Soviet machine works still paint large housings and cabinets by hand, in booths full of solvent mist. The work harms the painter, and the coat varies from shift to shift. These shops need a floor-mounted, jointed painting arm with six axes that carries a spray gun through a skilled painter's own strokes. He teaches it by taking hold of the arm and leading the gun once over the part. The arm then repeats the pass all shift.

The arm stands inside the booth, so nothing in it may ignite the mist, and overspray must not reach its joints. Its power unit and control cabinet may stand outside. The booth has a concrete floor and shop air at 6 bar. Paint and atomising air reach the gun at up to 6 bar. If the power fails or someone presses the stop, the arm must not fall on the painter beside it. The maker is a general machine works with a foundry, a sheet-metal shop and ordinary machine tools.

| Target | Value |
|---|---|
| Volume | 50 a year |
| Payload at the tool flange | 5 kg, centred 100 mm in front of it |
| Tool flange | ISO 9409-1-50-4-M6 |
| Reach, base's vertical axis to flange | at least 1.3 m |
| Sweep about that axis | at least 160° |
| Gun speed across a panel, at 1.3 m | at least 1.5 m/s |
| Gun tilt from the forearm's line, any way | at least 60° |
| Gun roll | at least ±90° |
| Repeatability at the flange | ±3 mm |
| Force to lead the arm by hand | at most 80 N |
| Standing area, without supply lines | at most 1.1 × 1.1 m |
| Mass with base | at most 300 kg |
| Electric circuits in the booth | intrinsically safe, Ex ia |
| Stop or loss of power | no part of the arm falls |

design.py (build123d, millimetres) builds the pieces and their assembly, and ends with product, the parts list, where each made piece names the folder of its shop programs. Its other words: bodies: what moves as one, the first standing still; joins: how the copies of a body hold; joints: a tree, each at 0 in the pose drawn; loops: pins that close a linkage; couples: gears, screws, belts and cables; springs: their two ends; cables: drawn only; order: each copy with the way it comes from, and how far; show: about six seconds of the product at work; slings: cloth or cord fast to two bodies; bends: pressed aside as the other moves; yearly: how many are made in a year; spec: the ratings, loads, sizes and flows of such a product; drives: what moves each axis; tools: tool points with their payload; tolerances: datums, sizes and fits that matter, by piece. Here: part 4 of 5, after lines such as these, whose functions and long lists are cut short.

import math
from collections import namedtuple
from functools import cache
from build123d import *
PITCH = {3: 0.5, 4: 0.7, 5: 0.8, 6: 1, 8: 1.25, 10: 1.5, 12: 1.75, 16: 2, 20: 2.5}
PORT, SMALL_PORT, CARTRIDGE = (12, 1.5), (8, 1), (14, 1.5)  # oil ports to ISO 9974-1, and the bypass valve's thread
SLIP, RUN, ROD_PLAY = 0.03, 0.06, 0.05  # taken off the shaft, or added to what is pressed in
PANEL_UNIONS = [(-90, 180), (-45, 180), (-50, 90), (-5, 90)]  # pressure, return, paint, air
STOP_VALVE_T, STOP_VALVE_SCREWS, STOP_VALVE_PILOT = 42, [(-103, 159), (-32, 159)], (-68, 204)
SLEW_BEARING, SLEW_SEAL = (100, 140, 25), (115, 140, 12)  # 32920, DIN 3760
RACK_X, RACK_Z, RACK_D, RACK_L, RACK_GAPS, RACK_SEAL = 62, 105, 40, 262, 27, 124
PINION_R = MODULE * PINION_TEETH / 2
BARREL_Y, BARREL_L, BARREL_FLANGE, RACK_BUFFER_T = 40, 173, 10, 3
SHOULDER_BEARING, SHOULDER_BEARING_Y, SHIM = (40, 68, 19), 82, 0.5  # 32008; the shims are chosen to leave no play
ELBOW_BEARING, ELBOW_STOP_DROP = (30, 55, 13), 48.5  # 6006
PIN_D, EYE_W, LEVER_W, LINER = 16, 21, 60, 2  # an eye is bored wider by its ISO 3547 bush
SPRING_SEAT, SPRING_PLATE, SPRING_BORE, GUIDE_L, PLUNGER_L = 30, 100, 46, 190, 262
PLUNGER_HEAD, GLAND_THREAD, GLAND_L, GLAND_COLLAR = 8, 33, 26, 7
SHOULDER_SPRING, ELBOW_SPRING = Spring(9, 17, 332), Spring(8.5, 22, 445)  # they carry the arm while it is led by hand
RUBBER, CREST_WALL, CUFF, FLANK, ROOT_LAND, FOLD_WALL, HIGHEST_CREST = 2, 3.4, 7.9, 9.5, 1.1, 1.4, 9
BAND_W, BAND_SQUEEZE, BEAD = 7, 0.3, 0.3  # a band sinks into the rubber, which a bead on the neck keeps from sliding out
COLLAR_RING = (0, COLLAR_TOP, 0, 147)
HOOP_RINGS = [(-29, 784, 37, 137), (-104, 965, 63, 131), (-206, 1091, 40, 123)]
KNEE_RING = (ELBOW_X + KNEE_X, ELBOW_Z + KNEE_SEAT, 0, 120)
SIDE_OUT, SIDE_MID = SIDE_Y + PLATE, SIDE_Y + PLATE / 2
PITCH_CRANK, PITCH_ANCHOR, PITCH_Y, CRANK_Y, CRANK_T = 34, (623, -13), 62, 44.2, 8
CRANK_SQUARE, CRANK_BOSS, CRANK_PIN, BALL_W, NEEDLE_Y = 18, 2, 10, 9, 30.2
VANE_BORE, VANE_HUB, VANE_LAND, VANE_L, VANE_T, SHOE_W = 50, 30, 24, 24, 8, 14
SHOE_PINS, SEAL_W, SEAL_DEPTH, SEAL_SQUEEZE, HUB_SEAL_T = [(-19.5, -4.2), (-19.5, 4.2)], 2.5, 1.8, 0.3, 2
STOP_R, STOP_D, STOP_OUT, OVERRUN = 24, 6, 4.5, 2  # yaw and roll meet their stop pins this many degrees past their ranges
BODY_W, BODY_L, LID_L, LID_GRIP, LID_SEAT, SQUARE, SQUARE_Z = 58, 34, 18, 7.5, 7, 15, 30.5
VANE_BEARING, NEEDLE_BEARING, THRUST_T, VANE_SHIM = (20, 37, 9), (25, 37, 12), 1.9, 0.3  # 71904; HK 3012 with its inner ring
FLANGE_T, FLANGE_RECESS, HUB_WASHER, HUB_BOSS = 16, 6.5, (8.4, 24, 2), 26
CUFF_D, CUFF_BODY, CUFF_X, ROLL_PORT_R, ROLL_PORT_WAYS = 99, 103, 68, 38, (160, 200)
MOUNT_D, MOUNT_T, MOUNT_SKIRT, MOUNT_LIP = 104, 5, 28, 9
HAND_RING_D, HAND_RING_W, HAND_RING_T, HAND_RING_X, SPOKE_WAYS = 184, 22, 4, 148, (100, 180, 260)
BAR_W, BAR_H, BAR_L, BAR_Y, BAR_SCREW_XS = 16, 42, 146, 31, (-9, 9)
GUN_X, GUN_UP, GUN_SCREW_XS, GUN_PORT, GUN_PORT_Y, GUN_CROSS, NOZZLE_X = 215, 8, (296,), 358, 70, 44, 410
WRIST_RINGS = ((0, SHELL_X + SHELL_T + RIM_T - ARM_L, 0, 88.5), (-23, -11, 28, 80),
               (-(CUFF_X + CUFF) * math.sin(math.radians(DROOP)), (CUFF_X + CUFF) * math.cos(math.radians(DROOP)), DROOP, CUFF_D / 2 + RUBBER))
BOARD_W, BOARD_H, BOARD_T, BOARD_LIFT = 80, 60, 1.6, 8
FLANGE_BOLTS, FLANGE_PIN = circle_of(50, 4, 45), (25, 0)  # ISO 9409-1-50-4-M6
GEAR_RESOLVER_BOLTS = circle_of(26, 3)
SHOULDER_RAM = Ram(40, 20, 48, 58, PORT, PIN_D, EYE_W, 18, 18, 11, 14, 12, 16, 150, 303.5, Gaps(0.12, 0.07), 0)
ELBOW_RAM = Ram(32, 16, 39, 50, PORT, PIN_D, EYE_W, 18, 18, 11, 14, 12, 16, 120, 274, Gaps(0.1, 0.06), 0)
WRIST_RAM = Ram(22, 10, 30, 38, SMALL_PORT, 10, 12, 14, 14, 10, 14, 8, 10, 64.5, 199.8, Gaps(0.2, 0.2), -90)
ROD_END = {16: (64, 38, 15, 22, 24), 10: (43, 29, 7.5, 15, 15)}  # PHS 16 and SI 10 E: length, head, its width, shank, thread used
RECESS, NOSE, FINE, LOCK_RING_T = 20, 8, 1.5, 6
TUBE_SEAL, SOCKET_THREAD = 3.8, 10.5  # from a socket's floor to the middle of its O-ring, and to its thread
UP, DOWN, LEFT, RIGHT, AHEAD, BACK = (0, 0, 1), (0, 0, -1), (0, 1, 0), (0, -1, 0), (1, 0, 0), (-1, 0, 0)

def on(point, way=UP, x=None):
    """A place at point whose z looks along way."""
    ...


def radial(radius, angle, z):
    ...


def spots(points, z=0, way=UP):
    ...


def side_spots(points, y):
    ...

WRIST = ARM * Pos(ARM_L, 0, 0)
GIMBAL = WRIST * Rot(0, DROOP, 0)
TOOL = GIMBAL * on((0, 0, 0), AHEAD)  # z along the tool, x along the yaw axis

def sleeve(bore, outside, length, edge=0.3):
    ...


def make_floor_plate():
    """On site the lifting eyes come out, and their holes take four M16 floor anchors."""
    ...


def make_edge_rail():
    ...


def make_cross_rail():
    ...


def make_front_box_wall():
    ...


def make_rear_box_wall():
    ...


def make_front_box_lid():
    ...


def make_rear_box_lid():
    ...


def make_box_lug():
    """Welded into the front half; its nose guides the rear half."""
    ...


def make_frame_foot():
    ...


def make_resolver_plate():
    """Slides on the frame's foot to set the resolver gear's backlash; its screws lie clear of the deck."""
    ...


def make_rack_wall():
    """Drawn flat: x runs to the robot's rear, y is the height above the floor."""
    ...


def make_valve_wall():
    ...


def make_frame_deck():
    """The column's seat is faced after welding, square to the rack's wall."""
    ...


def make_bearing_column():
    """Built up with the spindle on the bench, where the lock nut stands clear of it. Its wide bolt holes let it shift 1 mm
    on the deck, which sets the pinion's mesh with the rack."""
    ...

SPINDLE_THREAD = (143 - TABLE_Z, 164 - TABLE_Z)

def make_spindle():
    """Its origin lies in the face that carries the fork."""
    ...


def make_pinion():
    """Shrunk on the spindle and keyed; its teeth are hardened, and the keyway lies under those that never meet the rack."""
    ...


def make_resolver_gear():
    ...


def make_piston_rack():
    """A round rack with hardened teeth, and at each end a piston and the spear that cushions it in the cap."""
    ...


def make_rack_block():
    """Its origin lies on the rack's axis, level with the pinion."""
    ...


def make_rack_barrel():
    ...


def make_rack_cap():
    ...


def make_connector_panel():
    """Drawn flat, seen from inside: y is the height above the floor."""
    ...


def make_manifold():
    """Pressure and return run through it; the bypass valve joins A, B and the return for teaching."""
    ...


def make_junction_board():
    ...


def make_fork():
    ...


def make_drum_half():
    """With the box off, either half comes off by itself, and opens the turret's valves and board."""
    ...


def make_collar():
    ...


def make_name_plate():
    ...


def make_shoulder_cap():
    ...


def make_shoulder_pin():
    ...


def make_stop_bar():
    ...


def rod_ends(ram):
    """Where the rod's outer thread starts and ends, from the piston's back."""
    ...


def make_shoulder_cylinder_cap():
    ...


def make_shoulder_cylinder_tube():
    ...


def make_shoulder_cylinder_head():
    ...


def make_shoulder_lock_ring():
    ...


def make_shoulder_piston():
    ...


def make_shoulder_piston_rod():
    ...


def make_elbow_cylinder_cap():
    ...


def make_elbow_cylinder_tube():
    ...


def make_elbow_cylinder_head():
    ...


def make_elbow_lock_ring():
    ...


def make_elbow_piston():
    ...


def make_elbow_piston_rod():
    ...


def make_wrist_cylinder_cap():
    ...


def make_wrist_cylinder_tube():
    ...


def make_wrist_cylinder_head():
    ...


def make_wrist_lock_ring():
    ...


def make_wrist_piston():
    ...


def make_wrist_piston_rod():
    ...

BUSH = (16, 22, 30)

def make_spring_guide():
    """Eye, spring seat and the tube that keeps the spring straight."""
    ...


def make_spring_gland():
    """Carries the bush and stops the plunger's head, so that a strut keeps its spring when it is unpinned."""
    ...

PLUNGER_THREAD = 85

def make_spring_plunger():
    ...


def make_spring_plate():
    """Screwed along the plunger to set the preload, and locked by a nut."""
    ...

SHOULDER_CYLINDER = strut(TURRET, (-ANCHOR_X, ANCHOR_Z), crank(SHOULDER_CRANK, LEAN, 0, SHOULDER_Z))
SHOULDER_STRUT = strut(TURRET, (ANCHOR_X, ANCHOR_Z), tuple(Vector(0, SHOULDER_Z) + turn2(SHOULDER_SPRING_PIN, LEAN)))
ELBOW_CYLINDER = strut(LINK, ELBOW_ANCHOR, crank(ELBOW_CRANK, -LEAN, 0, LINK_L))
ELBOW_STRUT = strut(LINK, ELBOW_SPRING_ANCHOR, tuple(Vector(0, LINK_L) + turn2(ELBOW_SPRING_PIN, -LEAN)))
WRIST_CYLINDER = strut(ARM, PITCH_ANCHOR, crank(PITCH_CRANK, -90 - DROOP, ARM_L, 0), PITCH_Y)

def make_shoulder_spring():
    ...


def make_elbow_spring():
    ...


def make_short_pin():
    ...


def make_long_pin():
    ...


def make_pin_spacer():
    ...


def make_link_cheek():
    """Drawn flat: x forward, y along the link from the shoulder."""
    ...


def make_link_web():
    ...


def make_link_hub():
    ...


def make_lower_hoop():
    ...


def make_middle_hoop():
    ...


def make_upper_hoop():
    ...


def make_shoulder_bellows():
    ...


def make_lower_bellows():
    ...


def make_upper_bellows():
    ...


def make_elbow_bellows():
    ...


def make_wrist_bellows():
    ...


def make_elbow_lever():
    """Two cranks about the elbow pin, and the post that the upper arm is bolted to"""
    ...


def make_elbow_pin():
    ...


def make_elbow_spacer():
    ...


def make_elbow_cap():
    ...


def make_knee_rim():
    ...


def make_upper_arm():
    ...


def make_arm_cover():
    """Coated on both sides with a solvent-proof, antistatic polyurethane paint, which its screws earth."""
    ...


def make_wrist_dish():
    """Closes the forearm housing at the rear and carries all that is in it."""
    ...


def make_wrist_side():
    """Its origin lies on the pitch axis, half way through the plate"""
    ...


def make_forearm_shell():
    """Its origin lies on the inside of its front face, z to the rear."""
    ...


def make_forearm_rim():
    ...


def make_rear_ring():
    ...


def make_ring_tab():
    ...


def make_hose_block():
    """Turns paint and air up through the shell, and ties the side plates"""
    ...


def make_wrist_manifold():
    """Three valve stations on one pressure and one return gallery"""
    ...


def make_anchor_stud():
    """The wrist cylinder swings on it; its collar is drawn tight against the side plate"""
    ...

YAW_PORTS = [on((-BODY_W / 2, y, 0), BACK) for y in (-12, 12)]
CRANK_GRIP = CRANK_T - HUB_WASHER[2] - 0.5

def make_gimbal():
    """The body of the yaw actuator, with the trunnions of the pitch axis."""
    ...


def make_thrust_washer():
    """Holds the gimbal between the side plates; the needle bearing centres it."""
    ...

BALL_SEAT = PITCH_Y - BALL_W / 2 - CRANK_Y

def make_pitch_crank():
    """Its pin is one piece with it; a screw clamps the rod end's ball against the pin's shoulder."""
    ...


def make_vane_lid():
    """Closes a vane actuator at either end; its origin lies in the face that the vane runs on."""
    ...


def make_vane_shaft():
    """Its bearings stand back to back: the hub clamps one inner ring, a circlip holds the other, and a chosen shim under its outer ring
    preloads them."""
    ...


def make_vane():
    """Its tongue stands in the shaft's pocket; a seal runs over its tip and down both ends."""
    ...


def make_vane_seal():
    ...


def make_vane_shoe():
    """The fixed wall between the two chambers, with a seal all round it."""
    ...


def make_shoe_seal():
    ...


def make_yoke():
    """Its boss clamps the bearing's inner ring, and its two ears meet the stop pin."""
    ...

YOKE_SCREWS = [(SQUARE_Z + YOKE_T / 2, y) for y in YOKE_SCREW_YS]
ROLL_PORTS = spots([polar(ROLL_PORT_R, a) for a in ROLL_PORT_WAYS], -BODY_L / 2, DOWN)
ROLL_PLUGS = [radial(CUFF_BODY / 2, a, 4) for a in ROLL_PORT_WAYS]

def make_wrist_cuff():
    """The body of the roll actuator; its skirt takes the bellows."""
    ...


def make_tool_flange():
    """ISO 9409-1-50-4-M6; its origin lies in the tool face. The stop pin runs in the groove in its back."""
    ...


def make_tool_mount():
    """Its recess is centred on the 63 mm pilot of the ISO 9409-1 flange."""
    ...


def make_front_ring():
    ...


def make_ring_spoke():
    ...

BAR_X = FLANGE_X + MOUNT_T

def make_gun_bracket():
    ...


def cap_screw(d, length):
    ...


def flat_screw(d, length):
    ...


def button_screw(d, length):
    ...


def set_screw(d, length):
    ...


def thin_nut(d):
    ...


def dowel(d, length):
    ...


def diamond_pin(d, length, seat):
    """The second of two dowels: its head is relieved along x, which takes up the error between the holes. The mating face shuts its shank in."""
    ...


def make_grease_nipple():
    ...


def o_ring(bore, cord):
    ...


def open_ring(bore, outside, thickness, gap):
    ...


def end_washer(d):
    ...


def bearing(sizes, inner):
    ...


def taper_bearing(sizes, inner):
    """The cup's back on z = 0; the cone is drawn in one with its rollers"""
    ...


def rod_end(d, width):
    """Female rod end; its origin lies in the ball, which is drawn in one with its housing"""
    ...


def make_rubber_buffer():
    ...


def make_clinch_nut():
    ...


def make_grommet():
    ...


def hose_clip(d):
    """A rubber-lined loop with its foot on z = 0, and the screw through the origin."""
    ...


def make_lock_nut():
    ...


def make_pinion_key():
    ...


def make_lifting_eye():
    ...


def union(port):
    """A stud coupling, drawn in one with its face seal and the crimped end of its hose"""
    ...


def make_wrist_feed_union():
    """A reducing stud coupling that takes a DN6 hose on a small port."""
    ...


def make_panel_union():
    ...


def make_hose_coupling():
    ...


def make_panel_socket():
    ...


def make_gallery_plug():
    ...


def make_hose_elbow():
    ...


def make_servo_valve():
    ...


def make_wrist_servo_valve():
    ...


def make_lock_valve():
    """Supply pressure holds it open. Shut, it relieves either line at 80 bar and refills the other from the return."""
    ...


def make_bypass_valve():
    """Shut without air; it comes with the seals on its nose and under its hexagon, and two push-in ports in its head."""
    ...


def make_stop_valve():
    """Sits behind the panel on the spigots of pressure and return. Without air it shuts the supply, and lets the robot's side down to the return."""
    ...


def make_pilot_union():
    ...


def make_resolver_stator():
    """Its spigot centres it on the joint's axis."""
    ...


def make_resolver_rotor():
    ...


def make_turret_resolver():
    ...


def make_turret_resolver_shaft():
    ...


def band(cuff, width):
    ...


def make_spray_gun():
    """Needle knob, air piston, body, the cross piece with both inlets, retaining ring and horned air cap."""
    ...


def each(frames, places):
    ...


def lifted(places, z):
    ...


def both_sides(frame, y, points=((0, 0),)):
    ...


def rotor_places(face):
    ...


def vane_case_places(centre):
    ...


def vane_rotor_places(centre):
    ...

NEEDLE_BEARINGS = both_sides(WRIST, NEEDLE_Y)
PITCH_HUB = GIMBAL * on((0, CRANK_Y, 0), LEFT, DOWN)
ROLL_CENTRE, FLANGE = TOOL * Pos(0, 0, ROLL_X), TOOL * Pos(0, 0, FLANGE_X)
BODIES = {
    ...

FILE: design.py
    "gimbal": [
        ("Gimbal", [GIMBAL]), ("Thrust washer", both_sides(WRIST, BODY_W / 2)),
        ("Needle bearing inner ring", NEEDLE_BEARINGS), *rotor_places(GIMBAL * on((0, -SIDE_OUT, 0), RIGHT, UP)),
        ("Pitch crank", [PITCH_HUB]), ("Crank washer", [PITCH_HUB * Pos(PITCH_CRANK, 0, BALL_SEAT + BALL_W)]),
        ("Crank screw", [PITCH_HUB * Pos(PITCH_CRANK, 0, BALL_SEAT + BALL_W + 1.2)]),
        ("Hub washer", lifted([PITCH_HUB], CRANK_GRIP)), ("Hub screw", lifted([PITCH_HUB], CRANK_GRIP + HUB_WASHER[2])),
        ("Wrist union", each([GIMBAL], YAW_PORTS)), *vane_case_places(GIMBAL)],
    "cuff": [
        *vane_rotor_places(GIMBAL), ("Yoke", lifted([GIMBAL], SQUARE_Z)), ("Wrist cuff", [ROLL_CENTRE]),
        ("Yoke screw", each([ROLL_CENTRE], spots(YOKE_SCREWS, BODY_L / 2))),
        ("Wrist union", each([ROLL_CENTRE], ROLL_PORTS)),
        ("Cuff plug", lifted(each([ROLL_CENTRE], ROLL_PLUGS), -0.5)), *vane_case_places(ROLL_CENTRE),
        ("Cuff band", [TOOL * Pos(0, 0, CUFF_X + CUFF / 2) * Rot(0, 0, 90)])],
    "tool": [
        *vane_rotor_places(ROLL_CENTRE), ("Tool flange", [FLANGE]), ("Flange dowel", [FLANGE * Pos(*FLANGE_PIN, -9)]),
        ("Tool mount", [FLANGE]), ("Mount screw", each([FLANGE], spots(FLANGE_BOLTS, MOUNT_T))),
        ("Front ring", lifted([TOOL], HAND_RING_X)), ("Ring spoke", [TOOL * radial(MOUNT_D / 2 - 0.04, a, HAND_RING_X) for a in SPOKE_WAYS]),
        ("Spoke screw", [TOOL * radial(HAND_RING_D / 2, a, HAND_RING_X) for a in SPOKE_WAYS]),
        ("Gun bracket", [TOOL * Pos(0, BAR_Y, BAR_X)]), ("Bracket screw", each([FLANGE], spots([(x, BAR_Y) for x in BAR_SCREW_XS], 0, DOWN))),
        ("Spray gun", [TOOL * Pos(GUN_UP, 0, GUN_X)]),
        ("Gun screw", each([TOOL], side_spots([(GUN_UP, x) for x in GUN_SCREW_XS], BAR_Y + BAR_W / 2)))],
}

Copy = namedtuple("Copy", "name body place")
COPIES = {}
for body, rows in BODIES.items():
    for piece, places in rows:
        for place in places:
            copies = COPIES.setdefault(piece, [])
            copies.append(Copy(f"{piece}-{len(copies) + 1}", body, place))


def placed(piece, solid):
    return [copy.place * solid for copy in COPIES[piece]]


if __name__ == "__main__":
    assembly = Compound(children=[
        *placed("Floor plate", make_floor_plate()),  # Floor plate
        *placed("Edge rail", make_edge_rail()),  # Edge rail
        *placed("Cross rail", make_cross_rail()),  # Cross rail
        *placed("Front box wall", make_front_box_wall()),  # Front box wall
        *placed("Front box lid", make_front_box_lid()),  # Front box lid
        *placed("Rear box wall", make_rear_box_wall()),  # Rear box wall
        *placed("Rear box lid", make_rear_box_lid()),  # Rear box lid
        *placed("Box lug", make_box_lug()),  # Box lug
        *placed("Frame foot", make_frame_foot()),  # Frame foot
        *placed("Rack wall", make_rack_wall()),  # Rack wall
        *placed("Valve wall", make_valve_wall()),  # Valve wall
        *placed("Frame deck", make_frame_deck()),  # Frame deck
        *placed("Bearing column", make_bearing_column()),  # Bearing column

        *placed("Connector panel", make_connector_panel()),  # Connector panel
        *placed("Resolver plate", make_resolver_plate()),  # Resolver plate
        *placed("Spindle", make_spindle()),  # Spindle
        *placed("Pinion", make_pinion()),  # Pinion
        *placed("Resolver gear", make_resolver_gear()),  # Resolver gear
        *placed("Piston rack", make_piston_rack()),  # Piston rack
        *placed("Rack block", make_rack_block()),  # Rack block
        *placed("Rack barrel", make_rack_barrel()),  # Rack barrel
        *placed("Rack cap", make_rack_cap()),  # Rack cap
        *placed("Manifold", make_manifold()),  # Manifold
        *placed("Junction board", make_junction_board()),  # Junction board
        *placed("Fork", make_fork()),  # Fork
        *placed("Drum half", make_drum_half()),  # Drum half
        *placed("Collar", make_collar()),  # Collar
        *placed("Name plate", make_name_plate()),  # Name plate
        *placed("Shoulder cap", make_shoulder_cap()),  # Shoulder cap
        *placed("Shoulder pin", make_shoulder_pin()),  # Shoulder pin
        *placed("Stop bar", make_stop_bar()),  # Stop bar
        *placed("Shoulder cylinder cap", make_shoulder_cylinder_cap()),  # Shoulder cylinder cap
        *placed("Shoulder cylinder tube", make_shoulder_cylinder_tube()),  # Shoulder cylinder tube
        *placed("Shoulder cylinder head", make_shoulder_cylinder_head()),  # Shoulder cylinder head
        *placed("Shoulder lock ring", make_shoulder_lock_ring()),  # Shoulder lock ring
        *placed("Shoulder piston", make_shoulder_piston()),  # Shoulder piston
        *placed("Shoulder piston rod", make_shoulder_piston_rod()),  # Shoulder piston rod
        *placed("Elbow cylinder cap", make_elbow_cylinder_cap()),  # Elbow cylinder cap
        *placed("Elbow cylinder tube", make_elbow_cylinder_tube()),  # Elbow cylinder tube
        *placed("Elbow cylinder head", make_elbow_cylinder_head()),  # Elbow cylinder head
        *placed("Elbow lock ring", make_elbow_lock_ring()),  # Elbow lock ring
        *placed("Elbow piston", make_elbow_piston()),  # Elbow piston
        *placed("Elbow piston rod", make_elbow_piston_rod()),  # Elbow piston rod
        *placed("Wrist cylinder cap", make_wrist_cylinder_cap()),  # Wrist cylinder cap
        *placed("Wrist cylinder tube", make_wrist_cylinder_tube()),  # Wrist cylinder tube
        *placed("Wrist cylinder head", make_wrist_cylinder_head()),  # Wrist cylinder head
        *placed("Wrist lock ring", make_wrist_lock_ring()),  # Wrist lock ring
        *placed("Wrist piston", make_wrist_piston()),  # Wrist piston
        *placed("Wrist piston rod", make_wrist_piston_rod()),  # Wrist piston rod
        *placed("Spring guide", make_spring_guide()),  # Spring guide
        *placed("Spring gland", make_spring_gland()),  # Spring gland
        *placed("Spring plunger", make_spring_plunger()),  # Spring plunger
        *placed("Spring plate", make_spring_plate()),  # Spring plate
        *placed("Shoulder spring", make_shoulder_spring()),  # Shoulder spring
        *placed("Elbow spring", make_elbow_spring()),  # Elbow spring
        *placed("Short pin", make_short_pin()),  # Short pin
        *placed("Long pin", make_long_pin()),  # Long pin
        *placed("Pin spacer", make_pin_spacer()),  # Pin spacer
        *placed("Link cheek", make_link_cheek()),  # Link cheek
        *placed("Link web", make_link_web()),  # Link web
        *placed("Link hub", make_link_hub()),  # Link hub
        *placed("Lower hoop", make_lower_hoop()),  # Lower hoop
        *placed("Middle hoop", make_middle_hoop()),  # Middle hoop
        *placed("Upper hoop", make_upper_hoop()),  # Upper hoop
        *placed("Shoulder bellows", make_shoulder_bellows()),  # Shoulder bellows
        *placed("Lower bellows", make_lower_bellows()),  # Lower bellows
        *placed("Upper bellows", make_upper_bellows()),  # Upper bellows
        *placed("Elbow bellows", make_elbow_bellows()),  # Elbow bellows
        *placed("Wrist bellows", make_wrist_bellows()),  # Wrist bellows
        *placed("Elbow lever", make_elbow_lever()),  # Elbow lever
        *placed("Elbow pin", make_elbow_pin()),  # Elbow pin
        *placed("Elbow spacer", make_elbow_spacer()),  # Elbow spacer
        *placed("Elbow cap", make_elbow_cap()),  # Elbow cap
        *placed("Knee rim", make_knee_rim()),  # Knee rim
        *placed("Upper arm", make_upper_arm()),  # Upper arm
        *placed("Arm cover", make_arm_cover()),  # Arm cover
        *placed("Wrist dish", make_wrist_dish()),  # Wrist dish
        *placed("Wrist side", make_wrist_side()),  # Wrist side
        *placed("Forearm shell", make_forearm_shell()),  # Forearm shell
        *placed("Forearm rim", make_forearm_rim()),  # Forearm rim
        *placed("Rear ring", make_rear_ring()),  # Rear ring
        *placed("Ring tab", make_ring_tab()),  # Ring tab
        *placed("Hose block", make_hose_block()),  # Hose block
        *placed("Wrist manifold", make_wrist_manifold()),  # Wrist manifold
        *placed("Anchor stud", make_anchor_stud()),  # Anchor stud
        *placed("Thrust washer", make_thrust_washer()),  # Thrust washer
        *placed("Gimbal", make_gimbal()),  # Gimbal
        *placed("Pitch crank", make_pitch_crank()),  # Pitch crank
        *placed("Vane lid", make_vane_lid()),  # Vane lid
        *placed("Vane shaft", make_vane_shaft()),  # Vane shaft
        *placed("Vane", make_vane()),  # Vane
        *placed("Vane seal", make_vane_seal()),  # Vane seal
        *placed("Vane shoe", make_vane_shoe()),  # Vane shoe
        *placed("Shoe seal", make_shoe_seal()),  # Shoe seal
        *placed("Yoke", make_yoke()),  # Yoke
        *placed("Wrist cuff", make_wrist_cuff()),  # Wrist cuff
        *placed("Tool flange", make_tool_flange()),  # Tool flange
        *placed("Tool mount", make_tool_mount()),  # Tool mount
        *placed("Front ring", make_front_ring()),  # Front ring
        *placed("Ring spoke", make_ring_spoke()),  # Ring spoke
        *placed("Gun bracket", make_gun_bracket()),  # Gun bracket
        *placed("Frame bolt", cap_screw(16, 30)),  # Frame bolt
        *placed("Rack block screw", cap_screw(10, 25)),  # Rack block screw
        *placed("Barrel screw", cap_screw(6, 20)),  # Barrel screw
        *placed("Manifold screw", cap_screw(6, 60)),  # Manifold screw
        *placed("Valve stack screw", cap_screw(5, 55)),  # Valve stack screw
        *placed("Stop valve screw", cap_screw(6, 50)),  # Stop valve screw
        *placed("Board screw", cap_screw(3, 16)),  # Board screw
        *placed("Lug screw", cap_screw(6, 16)),  # Lug screw
        *placed("Fork screw", cap_screw(10, 30)),  # Fork screw
        *placed("Shoulder cap screw", cap_screw(6, 20)),  # Shoulder cap screw
        *placed("Resolver screw", cap_screw(3, 8)),  # Resolver screw
        *placed("Elbow cap screw", cap_screw(5, 20)),  # Elbow cap screw
        *placed("Hoop screw", cap_screw(6, 40)),  # Hoop screw
        *placed("Lever screw", cap_screw(10, 40)),  # Lever screw
        *placed("Knee screw", cap_screw(5, 25)),  # Knee screw
        *placed("Dish screw", cap_screw(8, 22)),  # Dish screw
        *placed("Tab screw", cap_screw(5, 10)),  # Tab screw
        *placed("Wrist valve screw", cap_screw(4, 25)),  # Wrist valve screw
        *placed("Tie screw", cap_screw(5, 20)),  # Tie screw
        *placed("Rim screw", cap_screw(4, 16)),  # Rim screw
        *placed("Lid screw", cap_screw(5, 20)),  # Lid screw
        *placed("Yoke screw", cap_screw(6, 45)),  # Yoke screw
        *placed("Mount screw", cap_screw(6, 16)),  # Mount screw
        *placed("Gun screw", cap_screw(8, 30)),  # Gun screw
        *placed("Column screw", cap_screw(8, 30)),  # Column screw
        *placed("Plate screw", cap_screw(6, 16)),  # Plate screw
        *placed("Earth screw", cap_screw(6, 10)),  # Earth screw
        *placed("Clip screw", cap_screw(5, 10)),  # Clip screw
        *placed("Turret resolver screw", flat_screw(4, 12)),  # Turret resolver screw
        *placed("Collar screw", flat_screw(4, 8)),  # Collar screw
        *placed("Arm cover screw", flat_screw(4, 10)),  # Arm cover screw
        *placed("Side screw", flat_screw(6, 25)),  # Side screw
        *placed("Spoke screw", flat_screw(5, 45)),  # Spoke screw
        *placed("Bracket screw", flat_screw(6, 20)),  # Bracket screw
        *placed("End washer screw", flat_screw(6, 16)),  # End washer screw
        *placed("Box screw", button_screw(6, 10)),  # Box screw
        *placed("Drum screw", button_screw(5, 12)),  # Drum screw
        *placed("Hub screw", button_screw(8, 16)),  # Hub screw
        *placed("Anchor screw", button_screw(8, 16)),  # Anchor screw
        *placed("Crank screw", button_screw(5, 12)),  # Crank screw
        *placed("Rotor screw", button_screw(5, 8)),  # Rotor screw
        *placed("Gear set screw", set_screw(4, 6)),  # Gear set screw
        *placed("Joint set screw", set_screw(8, 12)),  # Joint set screw
        *placed("Cuff plug", set_screw(5, 6)),  # Cuff plug
        *placed("Rod nut", thin_nut(16)),  # Rod nut
        *placed("Preload nut", thin_nut(16)),  # Preload nut
        *placed("Small rod nut", thin_nut(10)),  # Small rod nut
        *placed("Lifting eye nut", thin_nut(20)),  # Lifting eye nut
        *placed("Clinch nut", make_clinch_nut()),  # Clinch nut
        *placed("Column washer", sleeve(8.4, 16, 1.6, 0)),  # Column washer
        *placed("Plate washer", sleeve(6.4, 12, 1.6, 0)),  # Plate washer
        *placed("Earth washer", sleeve(6.4, 12, 1.6, 0)),  # Earth washer
        *placed("Anchor washer", sleeve(8.4, 21, 4, 0)),  # Anchor washer
        *placed("Shoulder end washer", end_washer(50)),  # Shoulder end washer
        *placed("Elbow end washer", end_washer(36)),  # Elbow end washer
        *placed("Anchor clip", open_ring(8, 16, 1, 6.9)),  # Anchor clip
        *placed("Shoulder shim", sleeve(55, 67.8, SHIM, 0)),  # Shoulder shim
        *placed("Eye bush", sleeve(PIN_D + SLIP, PIN_D + LINER + RUN, 20)),  # Eye bush
        *placed("Small eye bush", sleeve(WRIST_RAM.pin + SLIP, WRIST_RAM.pin + LINER + RUN, 10)),  # Small eye bush
        *placed("Grommet", make_grommet()),  # Grommet
        *placed("Hose clip", hose_clip(26)),  # Hose clip
        *placed("Small hose clip", hose_clip(22)),  # Small hose clip
        *placed("Cable clip", hose_clip(9)),  # Cable clip
        *placed("Frame dowel", dowel(10, 24)),  # Frame dowel
        *placed("Frame diamond pin", diamond_pin(10, 20, 10)),  # Frame diamond pin
        *placed("Rack block dowel", dowel(8, 20)),  # Rack block dowel
        *placed("Rack block diamond pin", diamond_pin(8, 20, 12)),  # Rack block diamond pin
        *placed("Lever dowel", dowel(6, 20)),  # Lever dowel
        *placed("Lever diamond pin", diamond_pin(6, 18, 10)),  # Lever diamond pin
        *placed("Shoe dowel", dowel(3, 32)),  # Shoe dowel
        *placed("Stop pin", dowel(STOP_D, 14)),  # Stop pin
        *placed("Flange dowel", dowel(6, 12)),  # Flange dowel
        *placed("Barrel seal", o_ring(45, 2)),  # Barrel seal
        *placed("Rack seal", o_ring(36, 2.5)),  # Rack seal
        *placed("Shoulder tube seal", o_ring(45, 2)),  # Shoulder tube seal
        *placed("Shoulder piston seal", o_ring(36, 2.5)),  # Shoulder piston seal
        *placed("Shoulder rod seal", o_ring(20, 2)),  # Shoulder rod seal
        *placed("Elbow tube seal", o_ring(36, 2)),  # Elbow tube seal
        *placed("Elbow piston seal", o_ring(28, 2.5)),  # Elbow piston seal
        *placed("Elbow rod seal", o_ring(16, 2)),  # Elbow rod seal
        *placed("Wrist tube seal", o_ring(27, 2)),  # Wrist tube seal
        *placed("Wrist piston seal", o_ring(18, 2.5)),  # Wrist piston seal
        *placed("Wrist rod seal", o_ring(10, 2)),  # Wrist rod seal
        *placed("Lid seal", o_ring(47, 1.5)),  # Lid seal
        *placed("Vane shaft seal", o_ring(21, 1.5)),  # Vane shaft seal
        *placed("Hub seal", sleeve(VANE_LAND, VANE_HUB, HUB_SEAL_T + SEAL_SQUEEZE, 0)),  # Hub seal
        *placed("Pin clip", open_ring(12, 23, 1.3, 10.4)),  # Pin clip
        *placed("Pinion circlip", open_ring(72, 86, 2.5, 8)),  # Pinion circlip
        *placed("Vane circlip", open_ring(19, 23.5, 1.2, 3)),  # Vane circlip
        *placed("Pinion key", make_pinion_key()),  # Pinion key
        *placed("Spindle lock nut", make_lock_nut()),  # Spindle lock nut
        *placed("Hub washer", sleeve(*HUB_WASHER, 0)),  # Hub washer
        *placed("Crank washer", sleeve(5.3, 15, 1.2, 0)),  # Crank washer
        *placed("Vane shim", sleeve(30, 36.9, VANE_SHIM, 0)),  # Vane shim
        *placed("Board spacer", sleeve(3.2, 6, BOARD_LIFT, 0)),  # Board spacer
        *placed("Lifting eye", make_lifting_eye()),  # Lifting eye
        *placed("Spindle bearing cup", taper_bearing(SLEW_BEARING, False)),  # Spindle bearing cup
        *placed("Spindle bearing cone", taper_bearing(SLEW_BEARING, True)),  # Spindle bearing cone
        *placed("Shoulder bearing cup", taper_bearing(SHOULDER_BEARING, False)),  # Shoulder bearing cup
        *placed("Shoulder bearing cone", taper_bearing(SHOULDER_BEARING, True)),  # Shoulder bearing cone
        *placed("Elbow bearing outer ring", bearing(ELBOW_BEARING, False)),  # Elbow bearing outer ring
        *placed("Elbow bearing inner ring", bearing(ELBOW_BEARING, True)),  # Elbow bearing inner ring
        *placed("Needle bearing outer ring", bearing(NEEDLE_BEARING, False)),  # Needle bearing outer ring
        *placed("Needle bearing inner ring", bearing(NEEDLE_BEARING, True)),  # Needle bearing inner ring
        *placed("Vane bearing outer ring", bearing(VANE_BEARING, False)),  # Vane bearing outer ring
        *placed("Vane bearing inner ring", bearing(VANE_BEARING, True)),  # Vane bearing inner ring
        *placed("Spindle seal", sleeve(*SLEW_SEAL)),  # Spindle seal
        *placed("Guide bush", sleeve(*BUSH)),  # Guide bush
        *placed("Rod end", rod_end(16, EYE_W)),  # Rod end
        *placed("Small rod end", rod_end(CRANK_PIN, BALL_W)),  # Small rod end
        *placed("Rack buffer", sleeve(14, RACK_D + 0.5, RACK_BUFFER_T)),  # Rack buffer
        *placed("Shoulder buffer", sleeve(PIN_D - 0.2, 30, 20, 1)),  # Shoulder buffer
        *placed("Elbow buffer", make_rubber_buffer()),  # Elbow buffer
        *placed("Collar band", band(COLLAR_RING[3], BAND_W)),  # Collar band
        *placed("Lower band", band(HOOP_RINGS[0][3], 15)),  # Lower band
        *placed("Middle band", band(HOOP_RINGS[1][3], 15)),  # Middle band
        *placed("Upper band", band(HOOP_RINGS[2][3], 15)),  # Upper band
        *placed("Knee band", band(KNEE_RING[3], BAND_W)),  # Knee band
        *placed("Forearm band", band(WRIST_RINGS[0][3], BAND_W)),  # Forearm band
        *placed("Cuff band", band(WRIST_RINGS[2][3], BAND_W)),  # Cuff band
        *placed("Manifold union", union(PORT)),  # Manifold union
        *placed("Cylinder union", union(PORT)),  # Cylinder union
        *placed("Hose block union", union(PORT)),  # Hose block union
        *placed("Stop valve union", union(PORT)),  # Stop valve union
        *placed("Wrist feed union", make_wrist_feed_union()),  # Wrist feed union
        *placed("Wrist manifold union", union(SMALL_PORT)),  # Wrist manifold union
        *placed("Wrist union", union(SMALL_PORT)),  # Wrist union
        *placed("Panel union", make_panel_union()),  # Panel union
        *placed("Pilot union", make_pilot_union()),  # Pilot union
        *placed("Hose coupling", make_hose_coupling()),  # Hose coupling
        *placed("Panel socket", make_panel_socket()),  # Panel socket
        *placed("Gallery plug", make_gallery_plug()),  # Gallery plug
        *placed("Grease nipple", make_grease_nipple()),  # Grease nipple
        *placed("Hose elbow", make_hose_elbow()),  # Hose elbow
        *placed("Servo valve", make_servo_valve()),  # Servo valve
        *placed("Wrist servo valve", make_wrist_servo_valve()),  # Wrist servo valve
        *placed("Lock valve", make_lock_valve()),  # Lock valve
        *placed("Bypass valve", make_bypass_valve()),  # Bypass valve
        *placed("Stop valve", make_stop_valve()),  # Stop valve
        *placed("Resolver stator", make_resolver_stator()),  # Resolver stator
        *placed("Resolver rotor", make_resolver_rotor()),  # Resolver rotor
        *placed("Turret resolver", make_turret_resolver()),  # Turret resolver
        *placed("Turret resolver shaft", make_turret_resolver_shaft()),  # Turret resolver shaft
        *placed("Spray gun", make_spray_gun()),  # Spray gun
    ])


# ================================================================ pieces
STEEL, SHEET_STEEL, C45, ALLOY, BRONZE = "mild steel S235", "steel DC01", "steel C45", "alloy steel 42CrMo4", "phosphor bronze"
ALUMINIUM, STRONG_ALUMINIUM, CASTING = "aluminium 6061-T6", "aluminium 7075-T6", "aluminium A356"
BLUE, ORANGE, BLACK, NAVY, GREY = "#0f3470 paint", "#e07f12 paint", "#12141f paint", "#0d1233 paint", "#93a39b paint"
PALE, RED_RUBBER, PINK_RUBBER = "#e8b592 paint", "#dc5518 rubber", "#e58468 rubber"


def thread(male, d, pitch, start, end, x=0, y=0):
    return {"male": male, "d": d, "pitch": pitch, "from": [x, y, start], "to": [x, y, end]}


def tube_thread(ram, end, way):
    return thread(True, ram.thread, FINE, end + way * NOSE, end + way * (RECESS + LOCK_RING_T + 1))


def socket_thread(ram, floor, way):
    return thread(False, ram.thread, FINE, floor + way * RECESS, floor + way * SOCKET_THREAD)


def ram_threads(ram):
    inner = ram.piston_thread, PITCH[ram.piston_thread]
    return {"cap": [socket_thread(ram, ram.eye + ram.floor, 1)], "head": [socket_thread(ram, 0, -1)],
            "ring": [thread(False, ram.thread, FINE, LOCK_RING_T, 0)],
            "tube": [tube_thread(ram, 0, 1), tube_thread(ram, ram.piston + ram.stroke, -1)], "piston": [thread(False, *inner, ram.piston, 0)],
            "rod": [thread(True, *inner, 1, ram.piston - 3), thread(True, ram.tip, PITCH[ram.tip], *rod_ends(ram)[::-1])]}


def made(name, material, finish, *threads):
    return name, {"folder": name.lower().replace(" ", "_"), "material": material, "finish": finish, **({"threads": threads} if threads else {})}


def bought(name, what, material=None, grams=None, *threads, **more):
    sizes = {"material": material, "finish": material, "grams": grams} if material else {}
    return name, {"bought": what, **sizes, **({"threads": threads} if threads else {}), **more}


GUN_THREAD = {"male": False, "d": 8, "pitch": 1.25, "from": [0, BAR_Y - BAR_W / 2, GUN_SCREW_XS[0] - GUN_X],
              "to": [0, BAR_Y - BAR_W / 2 - 17, GUN_SCREW_XS[0] - GUN_X]}
PIECES = dict([
    made("Floor plate", STEEL, BLUE),
    made("Edge rail", STEEL, BLUE),
    made("Cross rail", STEEL, BLUE),
    made("Front box wall", SHEET_STEEL, ORANGE),
    made("Front box lid", SHEET_STEEL, ORANGE),
    made("Rear box wall", SHEET_STEEL, ORANGE),
    made("Rear box lid", SHEET_STEEL, ORANGE),
    made("Box lug", STEEL, ORANGE),
    made("Frame foot", STEEL, GREY),
    made("Rack wall", STEEL, GREY),
    made("Valve wall", STEEL, GREY),
    made("Frame deck", STEEL, GREY),
    made("Bearing column", "structural steel S355", GREY),
    made("Connector panel", STEEL, GREY),
    made("Resolver plate", STEEL, "zinc steel"),
    made("Spindle", C45, "steel", thread(True, 100, 2, *SPINDLE_THREAD)),
    made("Pinion", ALLOY, "steel"),
    made("Resolver gear", "brass C360", "brass"),
    made("Piston rack", ALLOY, "steel"),
    made("Rack block", "cast iron", "cast iron"),
    made("Rack barrel", C45, "steel", tube_thread(SHOULDER_RAM, BARREL_L, -1)),
    made("Rack cap", C45, "steel", socket_thread(SHOULDER_RAM, SHOULDER_RAM.floor, 1)),
    made("Manifold", ALUMINIUM, "aluminium"),
    made("Junction board", "FR4", "green plastic"),
    made("Fork", CASTING, "aluminium"),
    made("Drum half", SHEET_STEEL, ORANGE),
    made("Collar", ALUMINIUM, BLACK),
    made("Name plate", "brass C260", "brass"),
    made("Shoulder cap", ALUMINIUM, "aluminium"),
    made("Shoulder pin", ALLOY, "steel"),
    made("Stop bar", ALLOY, "steel"),
    made("Shoulder cylinder cap", C45, "steel", *ram_threads(SHOULDER_RAM)["cap"]),
    made("Shoulder cylinder tube", C45, "steel", *ram_threads(SHOULDER_RAM)["tube"]),
    made("Shoulder cylinder head", BRONZE, "bronze", *ram_threads(SHOULDER_RAM)["head"]),
    made("Shoulder lock ring", C45, "steel", *ram_threads(SHOULDER_RAM)["ring"]),
    made("Shoulder piston", BRONZE, "bronze", *ram_threads(SHOULDER_RAM)["piston"]),
    made("Shoulder piston rod", ALLOY, "chrome", *ram_threads(SHOULDER_RAM)["rod"]),
    made("Elbow cylinder cap", C45, "steel", *ram_threads(ELBOW_RAM)["cap"]),
    made("Elbow cylinder tube", C45, "steel", *ram_threads(ELBOW_RAM)["tube"]),
    made("Elbow cylinder head", BRONZE, "bronze", *ram_threads(ELBOW_RAM)["head"]),
    made("Elbow lock ring", C45, "steel", *ram_threads(ELBOW_RAM)["ring"]),
    made("Elbow piston", BRONZE, "bronze", *ram_threads(ELBOW_RAM)["piston"]),
    made("Elbow piston rod", ALLOY, "chrome", *ram_threads(ELBOW_RAM)["rod"]),
    made("Wrist cylinder cap", C45, "steel", *ram_threads(WRIST_RAM)["cap"]),
    made("Wrist cylinder tube", C45, "steel", *ram_threads(WRIST_RAM)["tube"]),
    made("Wrist cylinder head", BRONZE, "bronze", *ram_threads(WRIST_RAM)["head"]),
    made("Wrist lock ring", C45, "steel", *ram_threads(WRIST_RAM)["ring"]),
    made("Wrist piston", BRONZE, "bronze", *ram_threads(WRIST_RAM)["piston"]),
    made("Wrist piston rod", ALLOY, "chrome", *ram_threads(WRIST_RAM)["rod"]),
    made("Spring guide", STRONG_ALUMINIUM, "aluminium", thread(False, GLAND_THREAD, FINE, GUIDE_L, GUIDE_L - GLAND_L - 1)),
    made("Spring gland", C45, "steel", thread(True, GLAND_THREAD, FINE, -GLAND_L, -4)),
    made("Spring plunger", ALLOY, "steel", thread(True, 16, 2, PLUNGER_L, PLUNGER_L - PLUNGER_THREAD)),
    made("Spring plate", C45, "steel", thread(False, 16, 2, 10, -10)),
    made("Shoulder spring", "spring steel", "blackened steel"),
    made("Elbow spring", "spring steel", "blackened steel"),
    made("Short pin", ALLOY, "steel"),
    made("Long pin", ALLOY, "steel"),
    made("Pin spacer", ALUMINIUM, "aluminium"),
    made("Link cheek", ALUMINIUM, "aluminium"),
    made("Link web", ALUMINIUM, "aluminium"),
    made("Link hub", ALUMINIUM, "aluminium"),
    made("Lower hoop", ALUMINIUM, "aluminium"),
    made("Middle hoop", ALUMINIUM, "aluminium"),
    made("Upper hoop", ALUMINIUM, "aluminium"),
    made("Shoulder bellows", "rubber CR", RED_RUBBER),
    made("Lower bellows", "rubber CR", RED_RUBBER),
    made("Upper bellows", "rubber CR", RED_RUBBER),
    made("Elbow bellows", "rubber CR", RED_RUBBER),
    made("Wrist bellows", "rubber CR", PINK_RUBBER),
    made("Elbow lever", STRONG_ALUMINIUM, "aluminium"),
    made("Elbow pin", ALLOY, "steel"),
    made("Elbow spacer", C45, "steel"),
    made("Elbow cap", ALUMINIUM, "aluminium"),
    made("Knee rim", ALUMINIUM, BLACK),
    made("Upper arm", CASTING, NAVY),
    made("Arm cover", "ABS", PALE),
    made("Wrist dish", ALUMINIUM, BLACK),
    made("Wrist side", ALUMINIUM, "aluminium"),
    made("Forearm shell", "aluminium 1050-H14", ORANGE),
    made("Forearm rim", ALUMINIUM, BLACK),
    made("Rear ring", STEEL, GREY),
    made("Ring tab", STEEL, GREY),
    made("Hose block", ALUMINIUM, "aluminium"),
    made("Wrist manifold", ALUMINIUM, "aluminium"),
    made("Anchor stud", ALLOY, "steel"),
    made("Thrust washer", BRONZE, "bronze"),
    made("Gimbal", ALLOY, "steel"),
    made("Pitch crank", ALLOY, "steel"),
    made("Vane lid", STRONG_ALUMINIUM, "aluminium"),
    made("Vane shaft", ALLOY, "steel"),
    made("Vane", BRONZE, "bronze"),
    made("Vane seal", "rubber NBR", "black rubber"),
    made("Vane shoe", BRONZE, "bronze"),
    made("Shoe seal", "rubber NBR", "black rubber"),
    made("Yoke", ALLOY, "steel"),
    made("Wrist cuff", ALUMINIUM, "#12141f aluminium"),
    made("Tool flange", C45, "steel"),
    made("Tool mount", ALUMINIUM, "aluminium"),
    made("Front ring", ALUMINIUM, "aluminium"),
    made("Ring spoke", ALUMINIUM, "aluminium"),
    made("Gun bracket", ALUMINIUM, "aluminium"),
    bought("Frame bolt", "ISO4762 M16x30 with thread lock"),
    bought("Rack block screw", "ISO4762 M10x25 with thread lock"),
    bought("Barrel screw", "ISO4762 M6x20 with thread lock"),
    bought("Manifold screw", "ISO4762 M6x60 with thread lock"),
    bought("Valve stack screw", "ISO4762 M5x55 with thread lock"),
    bought("Stop valve screw", "ISO4762 M6x50 with thread lock"),
    bought("Board screw", "ISO4762 M3x16 with thread lock"),
    bought("Lug screw", "ISO4762 M6x16"),
    bought("Fork screw", "ISO4762 M10x30 with thread lock"),
    bought("Shoulder cap screw", "ISO4762 M6x20 with thread lock"),
    bought("Resolver screw", "ISO4762 M3x8 with thread lock"),
    bought("Elbow cap screw", "ISO4762 M5x20 with thread lock"),
    bought("Hoop screw", "ISO4762 M6x40 with thread lock"),
    bought("Lever screw", "ISO4762 M10x40 with thread lock"),
    bought("Knee screw", "ISO4762 M5x25 with thread lock"),
    bought("Dish screw", "ISO4762 M8x22 with thread lock"),
    bought("Tab screw", "ISO4762 M5x10 with thread lock"),
    bought("Wrist valve screw", "ISO4762 M4x25 with thread lock"),
    bought("Tie screw", "ISO4762 M5x20 with thread lock"),
    bought("Rim screw", "ISO4762 M4x16 with thread lock"),
    bought("Lid screw", "ISO4762 M5x20 with thread lock"),
    bought("Yoke screw", "ISO4762 M6x45 with thread lock"),
    bought("Mount screw", "ISO4762 M6x16 with thread lock"),
    bought("Gun screw", "ISO4762 M8x30 with thread lock"),
    bought("Column screw", "ISO4762 M8x30 with thread lock"),
    bought("Plate screw", "ISO4762 M6x16 with thread lock"),
    bought("Earth screw", "ISO4762 M6x10"),
    bought("Clip screw", "ISO4762 M5x10 with thread lock"),
    bought("Turret resolver screw", "ISO10642 M4x12 with thread lock"),
    bought("Collar screw", "ISO10642 M4x8 with thread lock"),
    bought("Arm cover screw", "ISO10642 M4x10", finish=PALE),
    bought("Side screw", "ISO10642 M6x25 with thread lock"),
    bought("Spoke screw", "ISO10642 M5x45 with thread lock"),
    bought("Bracket screw", "ISO10642 M6x20 with thread lock"),
    bought("End washer screw", "ISO10642 M6x16 with thread lock"),
    bought("Box screw", "ISO7380 M6x10 with thread lock"),
    bought("Drum screw", "ISO7380 M5x12 with thread lock"),
    bought("Hub screw", "ISO7380 M8x16 with thread lock"),
    bought("Anchor screw", "ISO7380 M8x16 with thread lock"),
    bought("Crank screw", "ISO7380 M5x12 with thread lock"),
    bought("Rotor screw", "ISO7380 M5x8 with thread lock"),
    bought("Gear set screw", "ISO4026 M4x6 with thread lock"),
    bought("Joint set screw", "ISO4026 M8x12 with thread lock"),
    bought("Cuff plug", "ISO4026 M5x6 with thread lock and sealant"),
    bought("Rod nut", "ISO4035 M16 with thread lock"),
    bought("Preload nut", "ISO4035 M16"),
    bought("Small rod nut", "ISO4035 M10 with thread lock"),
    bought("Lifting eye nut", "ISO4035 M20"),
    bought("Clinch nut", "CLINCH M4"),
    bought("Column washer", "ISO7089 M8"),
    bought("Plate washer", "ISO7089 M6"),
    bought("Earth washer", "ISO7089 M6"),
    bought("Anchor washer", "washer DIN 7349 M8", "steel", 9),
    bought("Shoulder end washer", "shaft end washer GOST 14734 50 x 5", "steel", 74),
    bought("Elbow end washer", "shaft end washer GOST 14734 36 x 5", "steel", 37),
    bought("Anchor clip", "DIN6799 8"),
    bought("Shoulder shim", "shim ring DIN 988 55 x 68 x 0.5", "steel", 5),
    bought("Eye bush", "PTFE-lined bush ISO 3547 16 x 18 x 20", "bronze", 8),
    bought("Small eye bush", "PTFE-lined bush ISO 3547 10 x 12 x 10", "bronze", 3),
    bought("Grommet", "rubber grommet 14 x 18 x 10", "rubber NBR", 2, finish="black rubber"),
    bought("Hose clip", "rubber-lined cable clamp DIN 3016 26 x 12", "steel", 15),
    bought("Small hose clip", "rubber-lined cable clamp DIN 3016 22 x 12", "steel", 13),
    bought("Cable clip", "rubber-lined cable clamp DIN 3016 9 x 12", "steel", 6),
    bought("Frame dowel", "ISO2338 10x24"),
    bought("Frame diamond pin", "diamond locating pin, head 10, shank 12 m6, 20 long, hardened", "steel", 12),
    bought("Rack block dowel", "ISO2338 8x20"),
    bought("Rack block diamond pin", "diamond locating pin, head 8, shank 10 m6, 20 long, hardened", "steel", 9),
    bought("Lever dowel", "ISO2338 6x20"),
    bought("Lever diamond pin", "diamond locating pin, head 6, shank 8 m6, 18 long, hardened", "steel", 5),
    bought("Shoe dowel", "ISO2338 3x32"),
    bought("Stop pin", "ISO2338 6x14"),
    bought("Flange dowel", "ISO2338 6x12"),
    bought("Barrel seal", "ORING 45x2"),
    bought("Rack seal", "ORING 36x2.5"),
    bought("Shoulder tube seal", "ORING 45x2"),
    bought("Shoulder piston seal", "ORING 36x2.5"),
    bought("Shoulder rod seal", "ORING 20x2"),
    bought("Elbow tube seal", "ORING 36x2"),
    bought("Elbow piston seal", "ORING 28x2.5"),
    bought("Elbow rod seal", "ORING 16x2"),
    bought("Wrist tube seal", "ORING 27x2"),
    bought("Wrist piston seal", "ORING 18x2.5"),
    bought("Wrist rod seal", "ORING 10x2"),
    bought("Lid seal", "ORING 47x1.5"),
    bought("Vane shaft seal", "ORING 21x1.5"),
    bought("Hub seal", "PTFE-capped face seal ring 24 x 30 x 2.3", "rubber NBR", 1, finish="black rubber"),
    bought("Pin clip", "DIN6799 12"),
    bought("Pinion circlip", "circlip DIN 471 75 x 2.5", "spring steel", 25, flexible=True),
    bought("Vane circlip", "circlip DIN 471 20 x 1.2", "spring steel", 1.3, flexible=True),
    bought("Pinion key", "parallel key DIN 6885-3 A 20 x 8 x 50", "steel", 57),
    bought("Spindle lock nut", "bearing nut DIN 981 KM 20, M100 x 2, with thread lock", "steel", 700, thread(False, 100, 2, 0, 18)),
    bought("Hub washer", "washer DIN 9021 M8", "steel", 6),
    bought("Crank washer", "washer DIN 9021 M5", "steel", 2),
    bought("Vane shim", "bearing shim ring 30 x 37 x 0.3", "steel", 0.85),
    bought("Board spacer", "spacer sleeve 3.2 x 6 x 8", "brass", 1),
    bought("Lifting eye", "eye bolt DIN 580 M20", "steel", 450, thread(True, 20, 2.5, 0, -30), finish=BLUE),
    bought("Spindle bearing cup", "tapered roller bearing 32920, 100 x 140 x 25", "steel", 370),
    bought("Spindle bearing cone", "tapered roller bearing 32920, 100 x 140 x 25", "steel", 780),
    bought("Shoulder bearing cup", "tapered roller bearing 32008, 40 x 68 x 19", "steel", 90),
    bought("Shoulder bearing cone", "tapered roller bearing 32008, 40 x 68 x 19", "steel", 180),
    bought("Elbow bearing outer ring", "sealed ball bearing 6006-2RS, 30 x 55 x 13", "steel", 80),
    bought("Elbow bearing inner ring", "sealed ball bearing 6006-2RS, 30 x 55 x 13", "steel", 40),
    bought("Needle bearing outer ring", "needle roller bearing HK 3012 with inner ring, 25 x 37 x 12", "steel", 24),
    bought("Needle bearing inner ring", "needle roller bearing HK 3012 with inner ring, 25 x 37 x 12", "steel", 20),
    bought("Vane bearing outer ring", "angular contact ball bearing 71904, 20 x 37 x 9", "steel", 23),
    bought("Vane bearing inner ring", "angular contact ball bearing 71904, 20 x 37 x 9", "steel", 13),
    bought("Spindle seal", "lip seal DIN 3760 115 x 140 x 12", "rubber NBR", 70, finish="black rubber"),
    bought("Guide bush", "sintered bronze bush ISO 2795 16 x 22 x 30", "bronze", 36),
    bought("Rod end", "spherical rod end PHS 16, M16 female", "steel", 220, thread(False, 16, 2, -64, -37)),
    bought("Small rod end", "spherical rod end SI 10 E, M10 female", "steel", 65, thread(False, 10, 1.5, -43, -25)),
    bought("Rack buffer", "polyurethane buffer ring 14 x 40.5 x 3", "TPU", 4, finish="yellow plastic"),
    bought("Shoulder buffer", "polyurethane buffer sleeve 16 x 30 x 20", "TPU", 12, finish="yellow plastic"),
    bought("Elbow buffer", "polyurethane buffer 20 x 15, M8 stud", "TPU", 14, thread(True, 8, 1.25, 0, -10), finish="yellow plastic"),
    bought("Collar band", "band clamp 294 x 7", "steel", 44, finish=BLACK, flexible=True),
    bought("Lower band", "band clamp 274 x 15", "steel", 84, finish=BLACK, flexible=True),
    bought("Middle band", "band clamp 262 x 15", "steel", 80, finish=BLACK, flexible=True),
    bought("Upper band", "band clamp 246 x 15", "steel", 76, finish=BLACK, flexible=True),
    bought("Knee band", "band clamp 240 x 7", "steel", 36, finish=BLACK, flexible=True),
    bought("Forearm band", "band clamp 177 x 7", "steel", 27, finish=BLACK, flexible=True),
    bought("Cuff band", "band clamp 103 x 7", "steel", 16, finish=BLACK, flexible=True),
    bought("Manifold union", "hose union DN6, M12 x 1.5", "steel", 22, thread(True, *PORT, 0, -9)),
    bought("Cylinder union", "hose union DN6, M12 x 1.5", "steel", 22, thread(True, *PORT, 0, -9)),
    bought("Hose block union", "hose union DN6, M12 x 1.5", "steel", 22, thread(True, *PORT, 0, -9)),
    bought("Stop valve union", "hose union DN6, M12 x 1.5", "steel", 22, thread(True, *PORT, 0, -9)),
    bought("Wrist feed union", "hose union DN6, M8 x 1", "steel", 18, thread(True, *SMALL_PORT, 0, -6)),
    bought("Wrist manifold union", "hose union DN3, M8 x 1", "steel", 7, thread(True, *SMALL_PORT, 0, -6)),
    bought("Wrist union", "hose union DN3, M8 x 1", "steel", 7, thread(True, *SMALL_PORT, 0, -6)),
    bought("Panel union", "bulkhead hose union DN8, M18 x 1.5", "steel", 95, thread(True, 18, 1.5, 0, -10)),
    bought("Pilot union", "bulkhead push-in union for 4 mm air tube, M12 x 1.5", "brass", 20, thread(True, *PORT, 0, -10)),
    bought("Hose coupling", "quick coupling ISO 7241-A DN10", "steel", 190),
    bought("Panel socket", "supply and signal socket for Ex ia circuits, circular, 26 poles, M20 x 1.5, with its plug",
           "aluminium", 60, thread(True, 20, 1.5, 0, -10)),
    bought("Gallery plug", "screw plug DIN 908 M8 x 1", "steel", 4, thread(True, *SMALL_PORT, 0, -6)),
    bought("Grease nipple", "grease nipple DIN 71412 A M6", "steel", 3, thread(True, 6, 1, 0, -5)),
    bought("Hose elbow", "swivel hose elbow DN10, M12 x 1.5", "aluminium", 30, thread(True, *PORT, 0, -9), finish="blackened steel"),
    bought("Servo valve", "servo valve ISO 10372-02, 19 L/min, 40 mA, Ex ia", "aluminium", 370),
    bought("Wrist servo valve", "servo valve ISO 10372-01, 4 L/min, 40 mA, Ex ia", "aluminium", 150),
    bought("Lock valve", "pilot-operated lock valve, sandwich plate, with port reliefs at 80 bar and make-up checks", "steel", 380),
    bought("Bypass valve", "air-piloted three-port bypass cartridge valve M14 x 1.5, normally shut",
           "steel", 65, thread(True, *CARTRIDGE, 0, -11), finish="blackened steel"),
    bought("Stop valve", "air-piloted 3/2 shut-off and dump valve DN8, 40 L/min, spring return, in its line body", "aluminium", 620,
           *[thread(False, *PORT, STOP_VALVE_T, STOP_VALVE_T - 11.5, *p) for p in PANEL_UNIONS[:2]]),
    bought("Resolver stator", "frameless resolver size 15, 7 V", "steel", 60, finish="blackened steel"),
    bought("Resolver rotor", "frameless resolver size 15, 7 V", "steel", 22),
    bought("Turret resolver", "housed resolver size 15, 7 V", "steel", 160,
           *[thread(False, 4, 0.7, 0, 9, *p) for p in GEAR_RESOLVER_BOLTS], finish="blackened steel"),
    bought("Turret resolver shaft", "housed resolver size 15, 7 V", "steel", 50),
    bought("Spray gun", "automatic air spray gun, 1.0 mm tip, 3 bar", "aluminium", 650, GUN_THREAD, finish="chrome"),
])


# ================================================================ joins
def where(frame, *point):
    return [round(v, 3) for v in (frame * Pos(*point or (0, 0, 0))).position]


def way(frame, direction=UP, length=1):
    return [round(v * length, 6) for v in (frame * Pos(*direction)).position - frame.position]


def some(piece, *which):
    """The copies of a piece: all, or those of the bodies or numbers named."""
    return [copy for k, copy in enumerate(COPIES[piece], 1) if not which or k in which or copy.body in which]


def joined(how, piece, *mates):
    """Joins each copy of a piece to the nearest of its mates on the same body."""
    near = lambda copy: min((m for mate in mates for m in some(mate, copy.body)), key=lambda m: (m.place.position - copy.place.position).length)
    return [[copy.name, near(copy).name, how] for copy in some(piece)]


def welded(piece, *mates):
    return [[a.name, b.name, "weld"] for a in some(piece) for mate in mates for b in some(mate)]

JOINS = [
    # MIG fillet welds; TIG on the covers, the link and the rear ring
    *welded("Floor plate", "Edge rail", "Cross rail", "Lifting eye nut"), *welded("Frame foot", "Rack wall", "Valve wall", "Connector panel"),
    *welded("Frame deck", "Rack wall", "Valve wall"), *welded("Front box wall", "Front box lid", "Box lug"), *welded("Rear box wall", "Rear box lid"),
    *welded("Link cheek", "Link web", "Link hub"), *welded("Rear ring", "Ring tab"),
    *joined("press", "Spindle bearing cup", "Bearing column"),
    *joined("press", "Spindle bearing cone", "Spindle"), *joined("press", "Spindle seal", "Bearing column"), *joined("press", "Pinion", "Spindle"),
    *joined("press", "Shoulder bearing cup", "Fork"), *joined("press", "Elbow bearing outer ring", "Link cheek"),
    *joined("press", "Needle bearing outer ring", "Wrist side"), *joined("press", "Needle bearing inner ring", "Gimbal"),
    *joined("press", "Vane bearing outer ring", "Vane lid"), *joined("press", "Vane bearing inner ring", "Vane shaft"),
    *joined("press", "Pitch crank", "Gimbal"), *joined("press", "Yoke", "Vane shaft"), *joined("press", "Tool flange", "Vane shaft"),
    *[join for name, seat in (("Frame", "Floor plate"), ("Rack block", "Rack block"), ("Lever", "Upper arm"))
      for pin in ("dowel", "diamond pin") for join in joined("press", f"{name} {pin}", seat)],
    *joined("press", "Shoe dowel", "Vane shoe"), *joined("press", "Flange dowel", "Tool flange"), *joined("press", "Stop pin", "Vane lid"),
    *joined("press", "Eye bush", "Shoulder cylinder cap", "Elbow cylinder cap", "Spring guide"),
    *joined("press", "Small eye bush", "Wrist cylinder cap"),
    *[[nut.name, f"Drum half-{k // 3 + 1}", "press"] for k, nut in enumerate(some("Clinch nut"))], *joined("press", "Grommet", "Wrist dish"),
    # Anaerobic sealant locks each piston on its rod, and shuts the way along the thread.
    *[[f"{name} piston-1", f"{name} piston rod-1", "glue"] for name in ("Shoulder", "Elbow", "Wrist")],
    *joined("press", "Guide bush", "Spring gland"), *joined("press", "Stop bar", "Fork"), *joined("press", "Shoulder buffer", "Stop bar"),
    *joined("press", "Rack buffer", "Rack barrel"), *joined("glue", "Name plate", "Collar"),
    # A band squeezes the rubber of the bellows onto its collar, hoop, rim or cuff.
    *[[f"{band} band-1", f"{bellows} bellows-1", "clamp"] for band, bellows in (
        ("Collar", "Shoulder"), ("Lower", "Shoulder"), ("Lower", "Lower"),
        ("Middle", "Lower"), ("Middle", "Upper"), ("Upper", "Upper"), ("Upper", "Elbow"),
        ("Knee", "Elbow"), ("Forearm", "Wrist"), ("Cuff", "Wrist"))],
]


# ================================================================ motion
def hinge(name, base, moves, frame, axis, span=None):
    return {"name": name, "type": "hinge", "on": base, "moves": moves, "at": where(frame),
            "axis": way(frame, axis), **({"range": span} if span else {})}


def slide(name, base, moves, frame, span):
    return {"name": name, "type": "slide", "on": base, "moves": moves, "at": where(frame), "axis": way(frame), "range": [round(v, 2) for v in span]}


def ram_travel(ram, cylinder):
    return ram.closed - cylinder[1], ram.closed + ram.stroke - cylinder[1]


def strut_travel(spring, strut):
    """From a spring that is nearly solid to the plunger's head against the gland."""
    closed = SPRING_SEAT + SPRING_PLATE + 1.1 * (spring.coils + 2) * spring.wire
    reach = PLUNGER_L + ROD_END[16][0] - ROD_END[16][4]
    return max(closed, SPRING_SEAT + reach + 2) - strut[1], GUIDE_L - GLAND_L - PLUNGER_HEAD + reach - strut[1]


# body that carries it, outer and inner part, body that it moves, its place and length, its travel
TELESCOPES = [
    ("turret", "shoulder barrel", "shoulder rod", "lower arm", SHOULDER_CYLINDER, ram_travel(SHOULDER_RAM, SHOULDER_CYLINDER)),
    ("turret", "shoulder guide", "shoulder plunger", "lower arm", SHOULDER_STRUT, strut_travel(SHOULDER_SPRING, SHOULDER_STRUT)),
    ("lower arm", "elbow barrel", "elbow rod", "upper arm", ELBOW_CYLINDER, ram_travel(ELBOW_RAM, ELBOW_CYLINDER)),
    ("lower arm", "elbow guide", "elbow plunger", "upper arm", ELBOW_STRUT, strut_travel(ELBOW_SPRING, ELBOW_STRUT)),
    ("upper arm", "wrist barrel", "wrist rod", "gimbal", WRIST_CYLINDER, ram_travel(WRIST_RAM, WRIST_CYLINDER)),
]
RACK_RATE = math.radians(PINION_R)
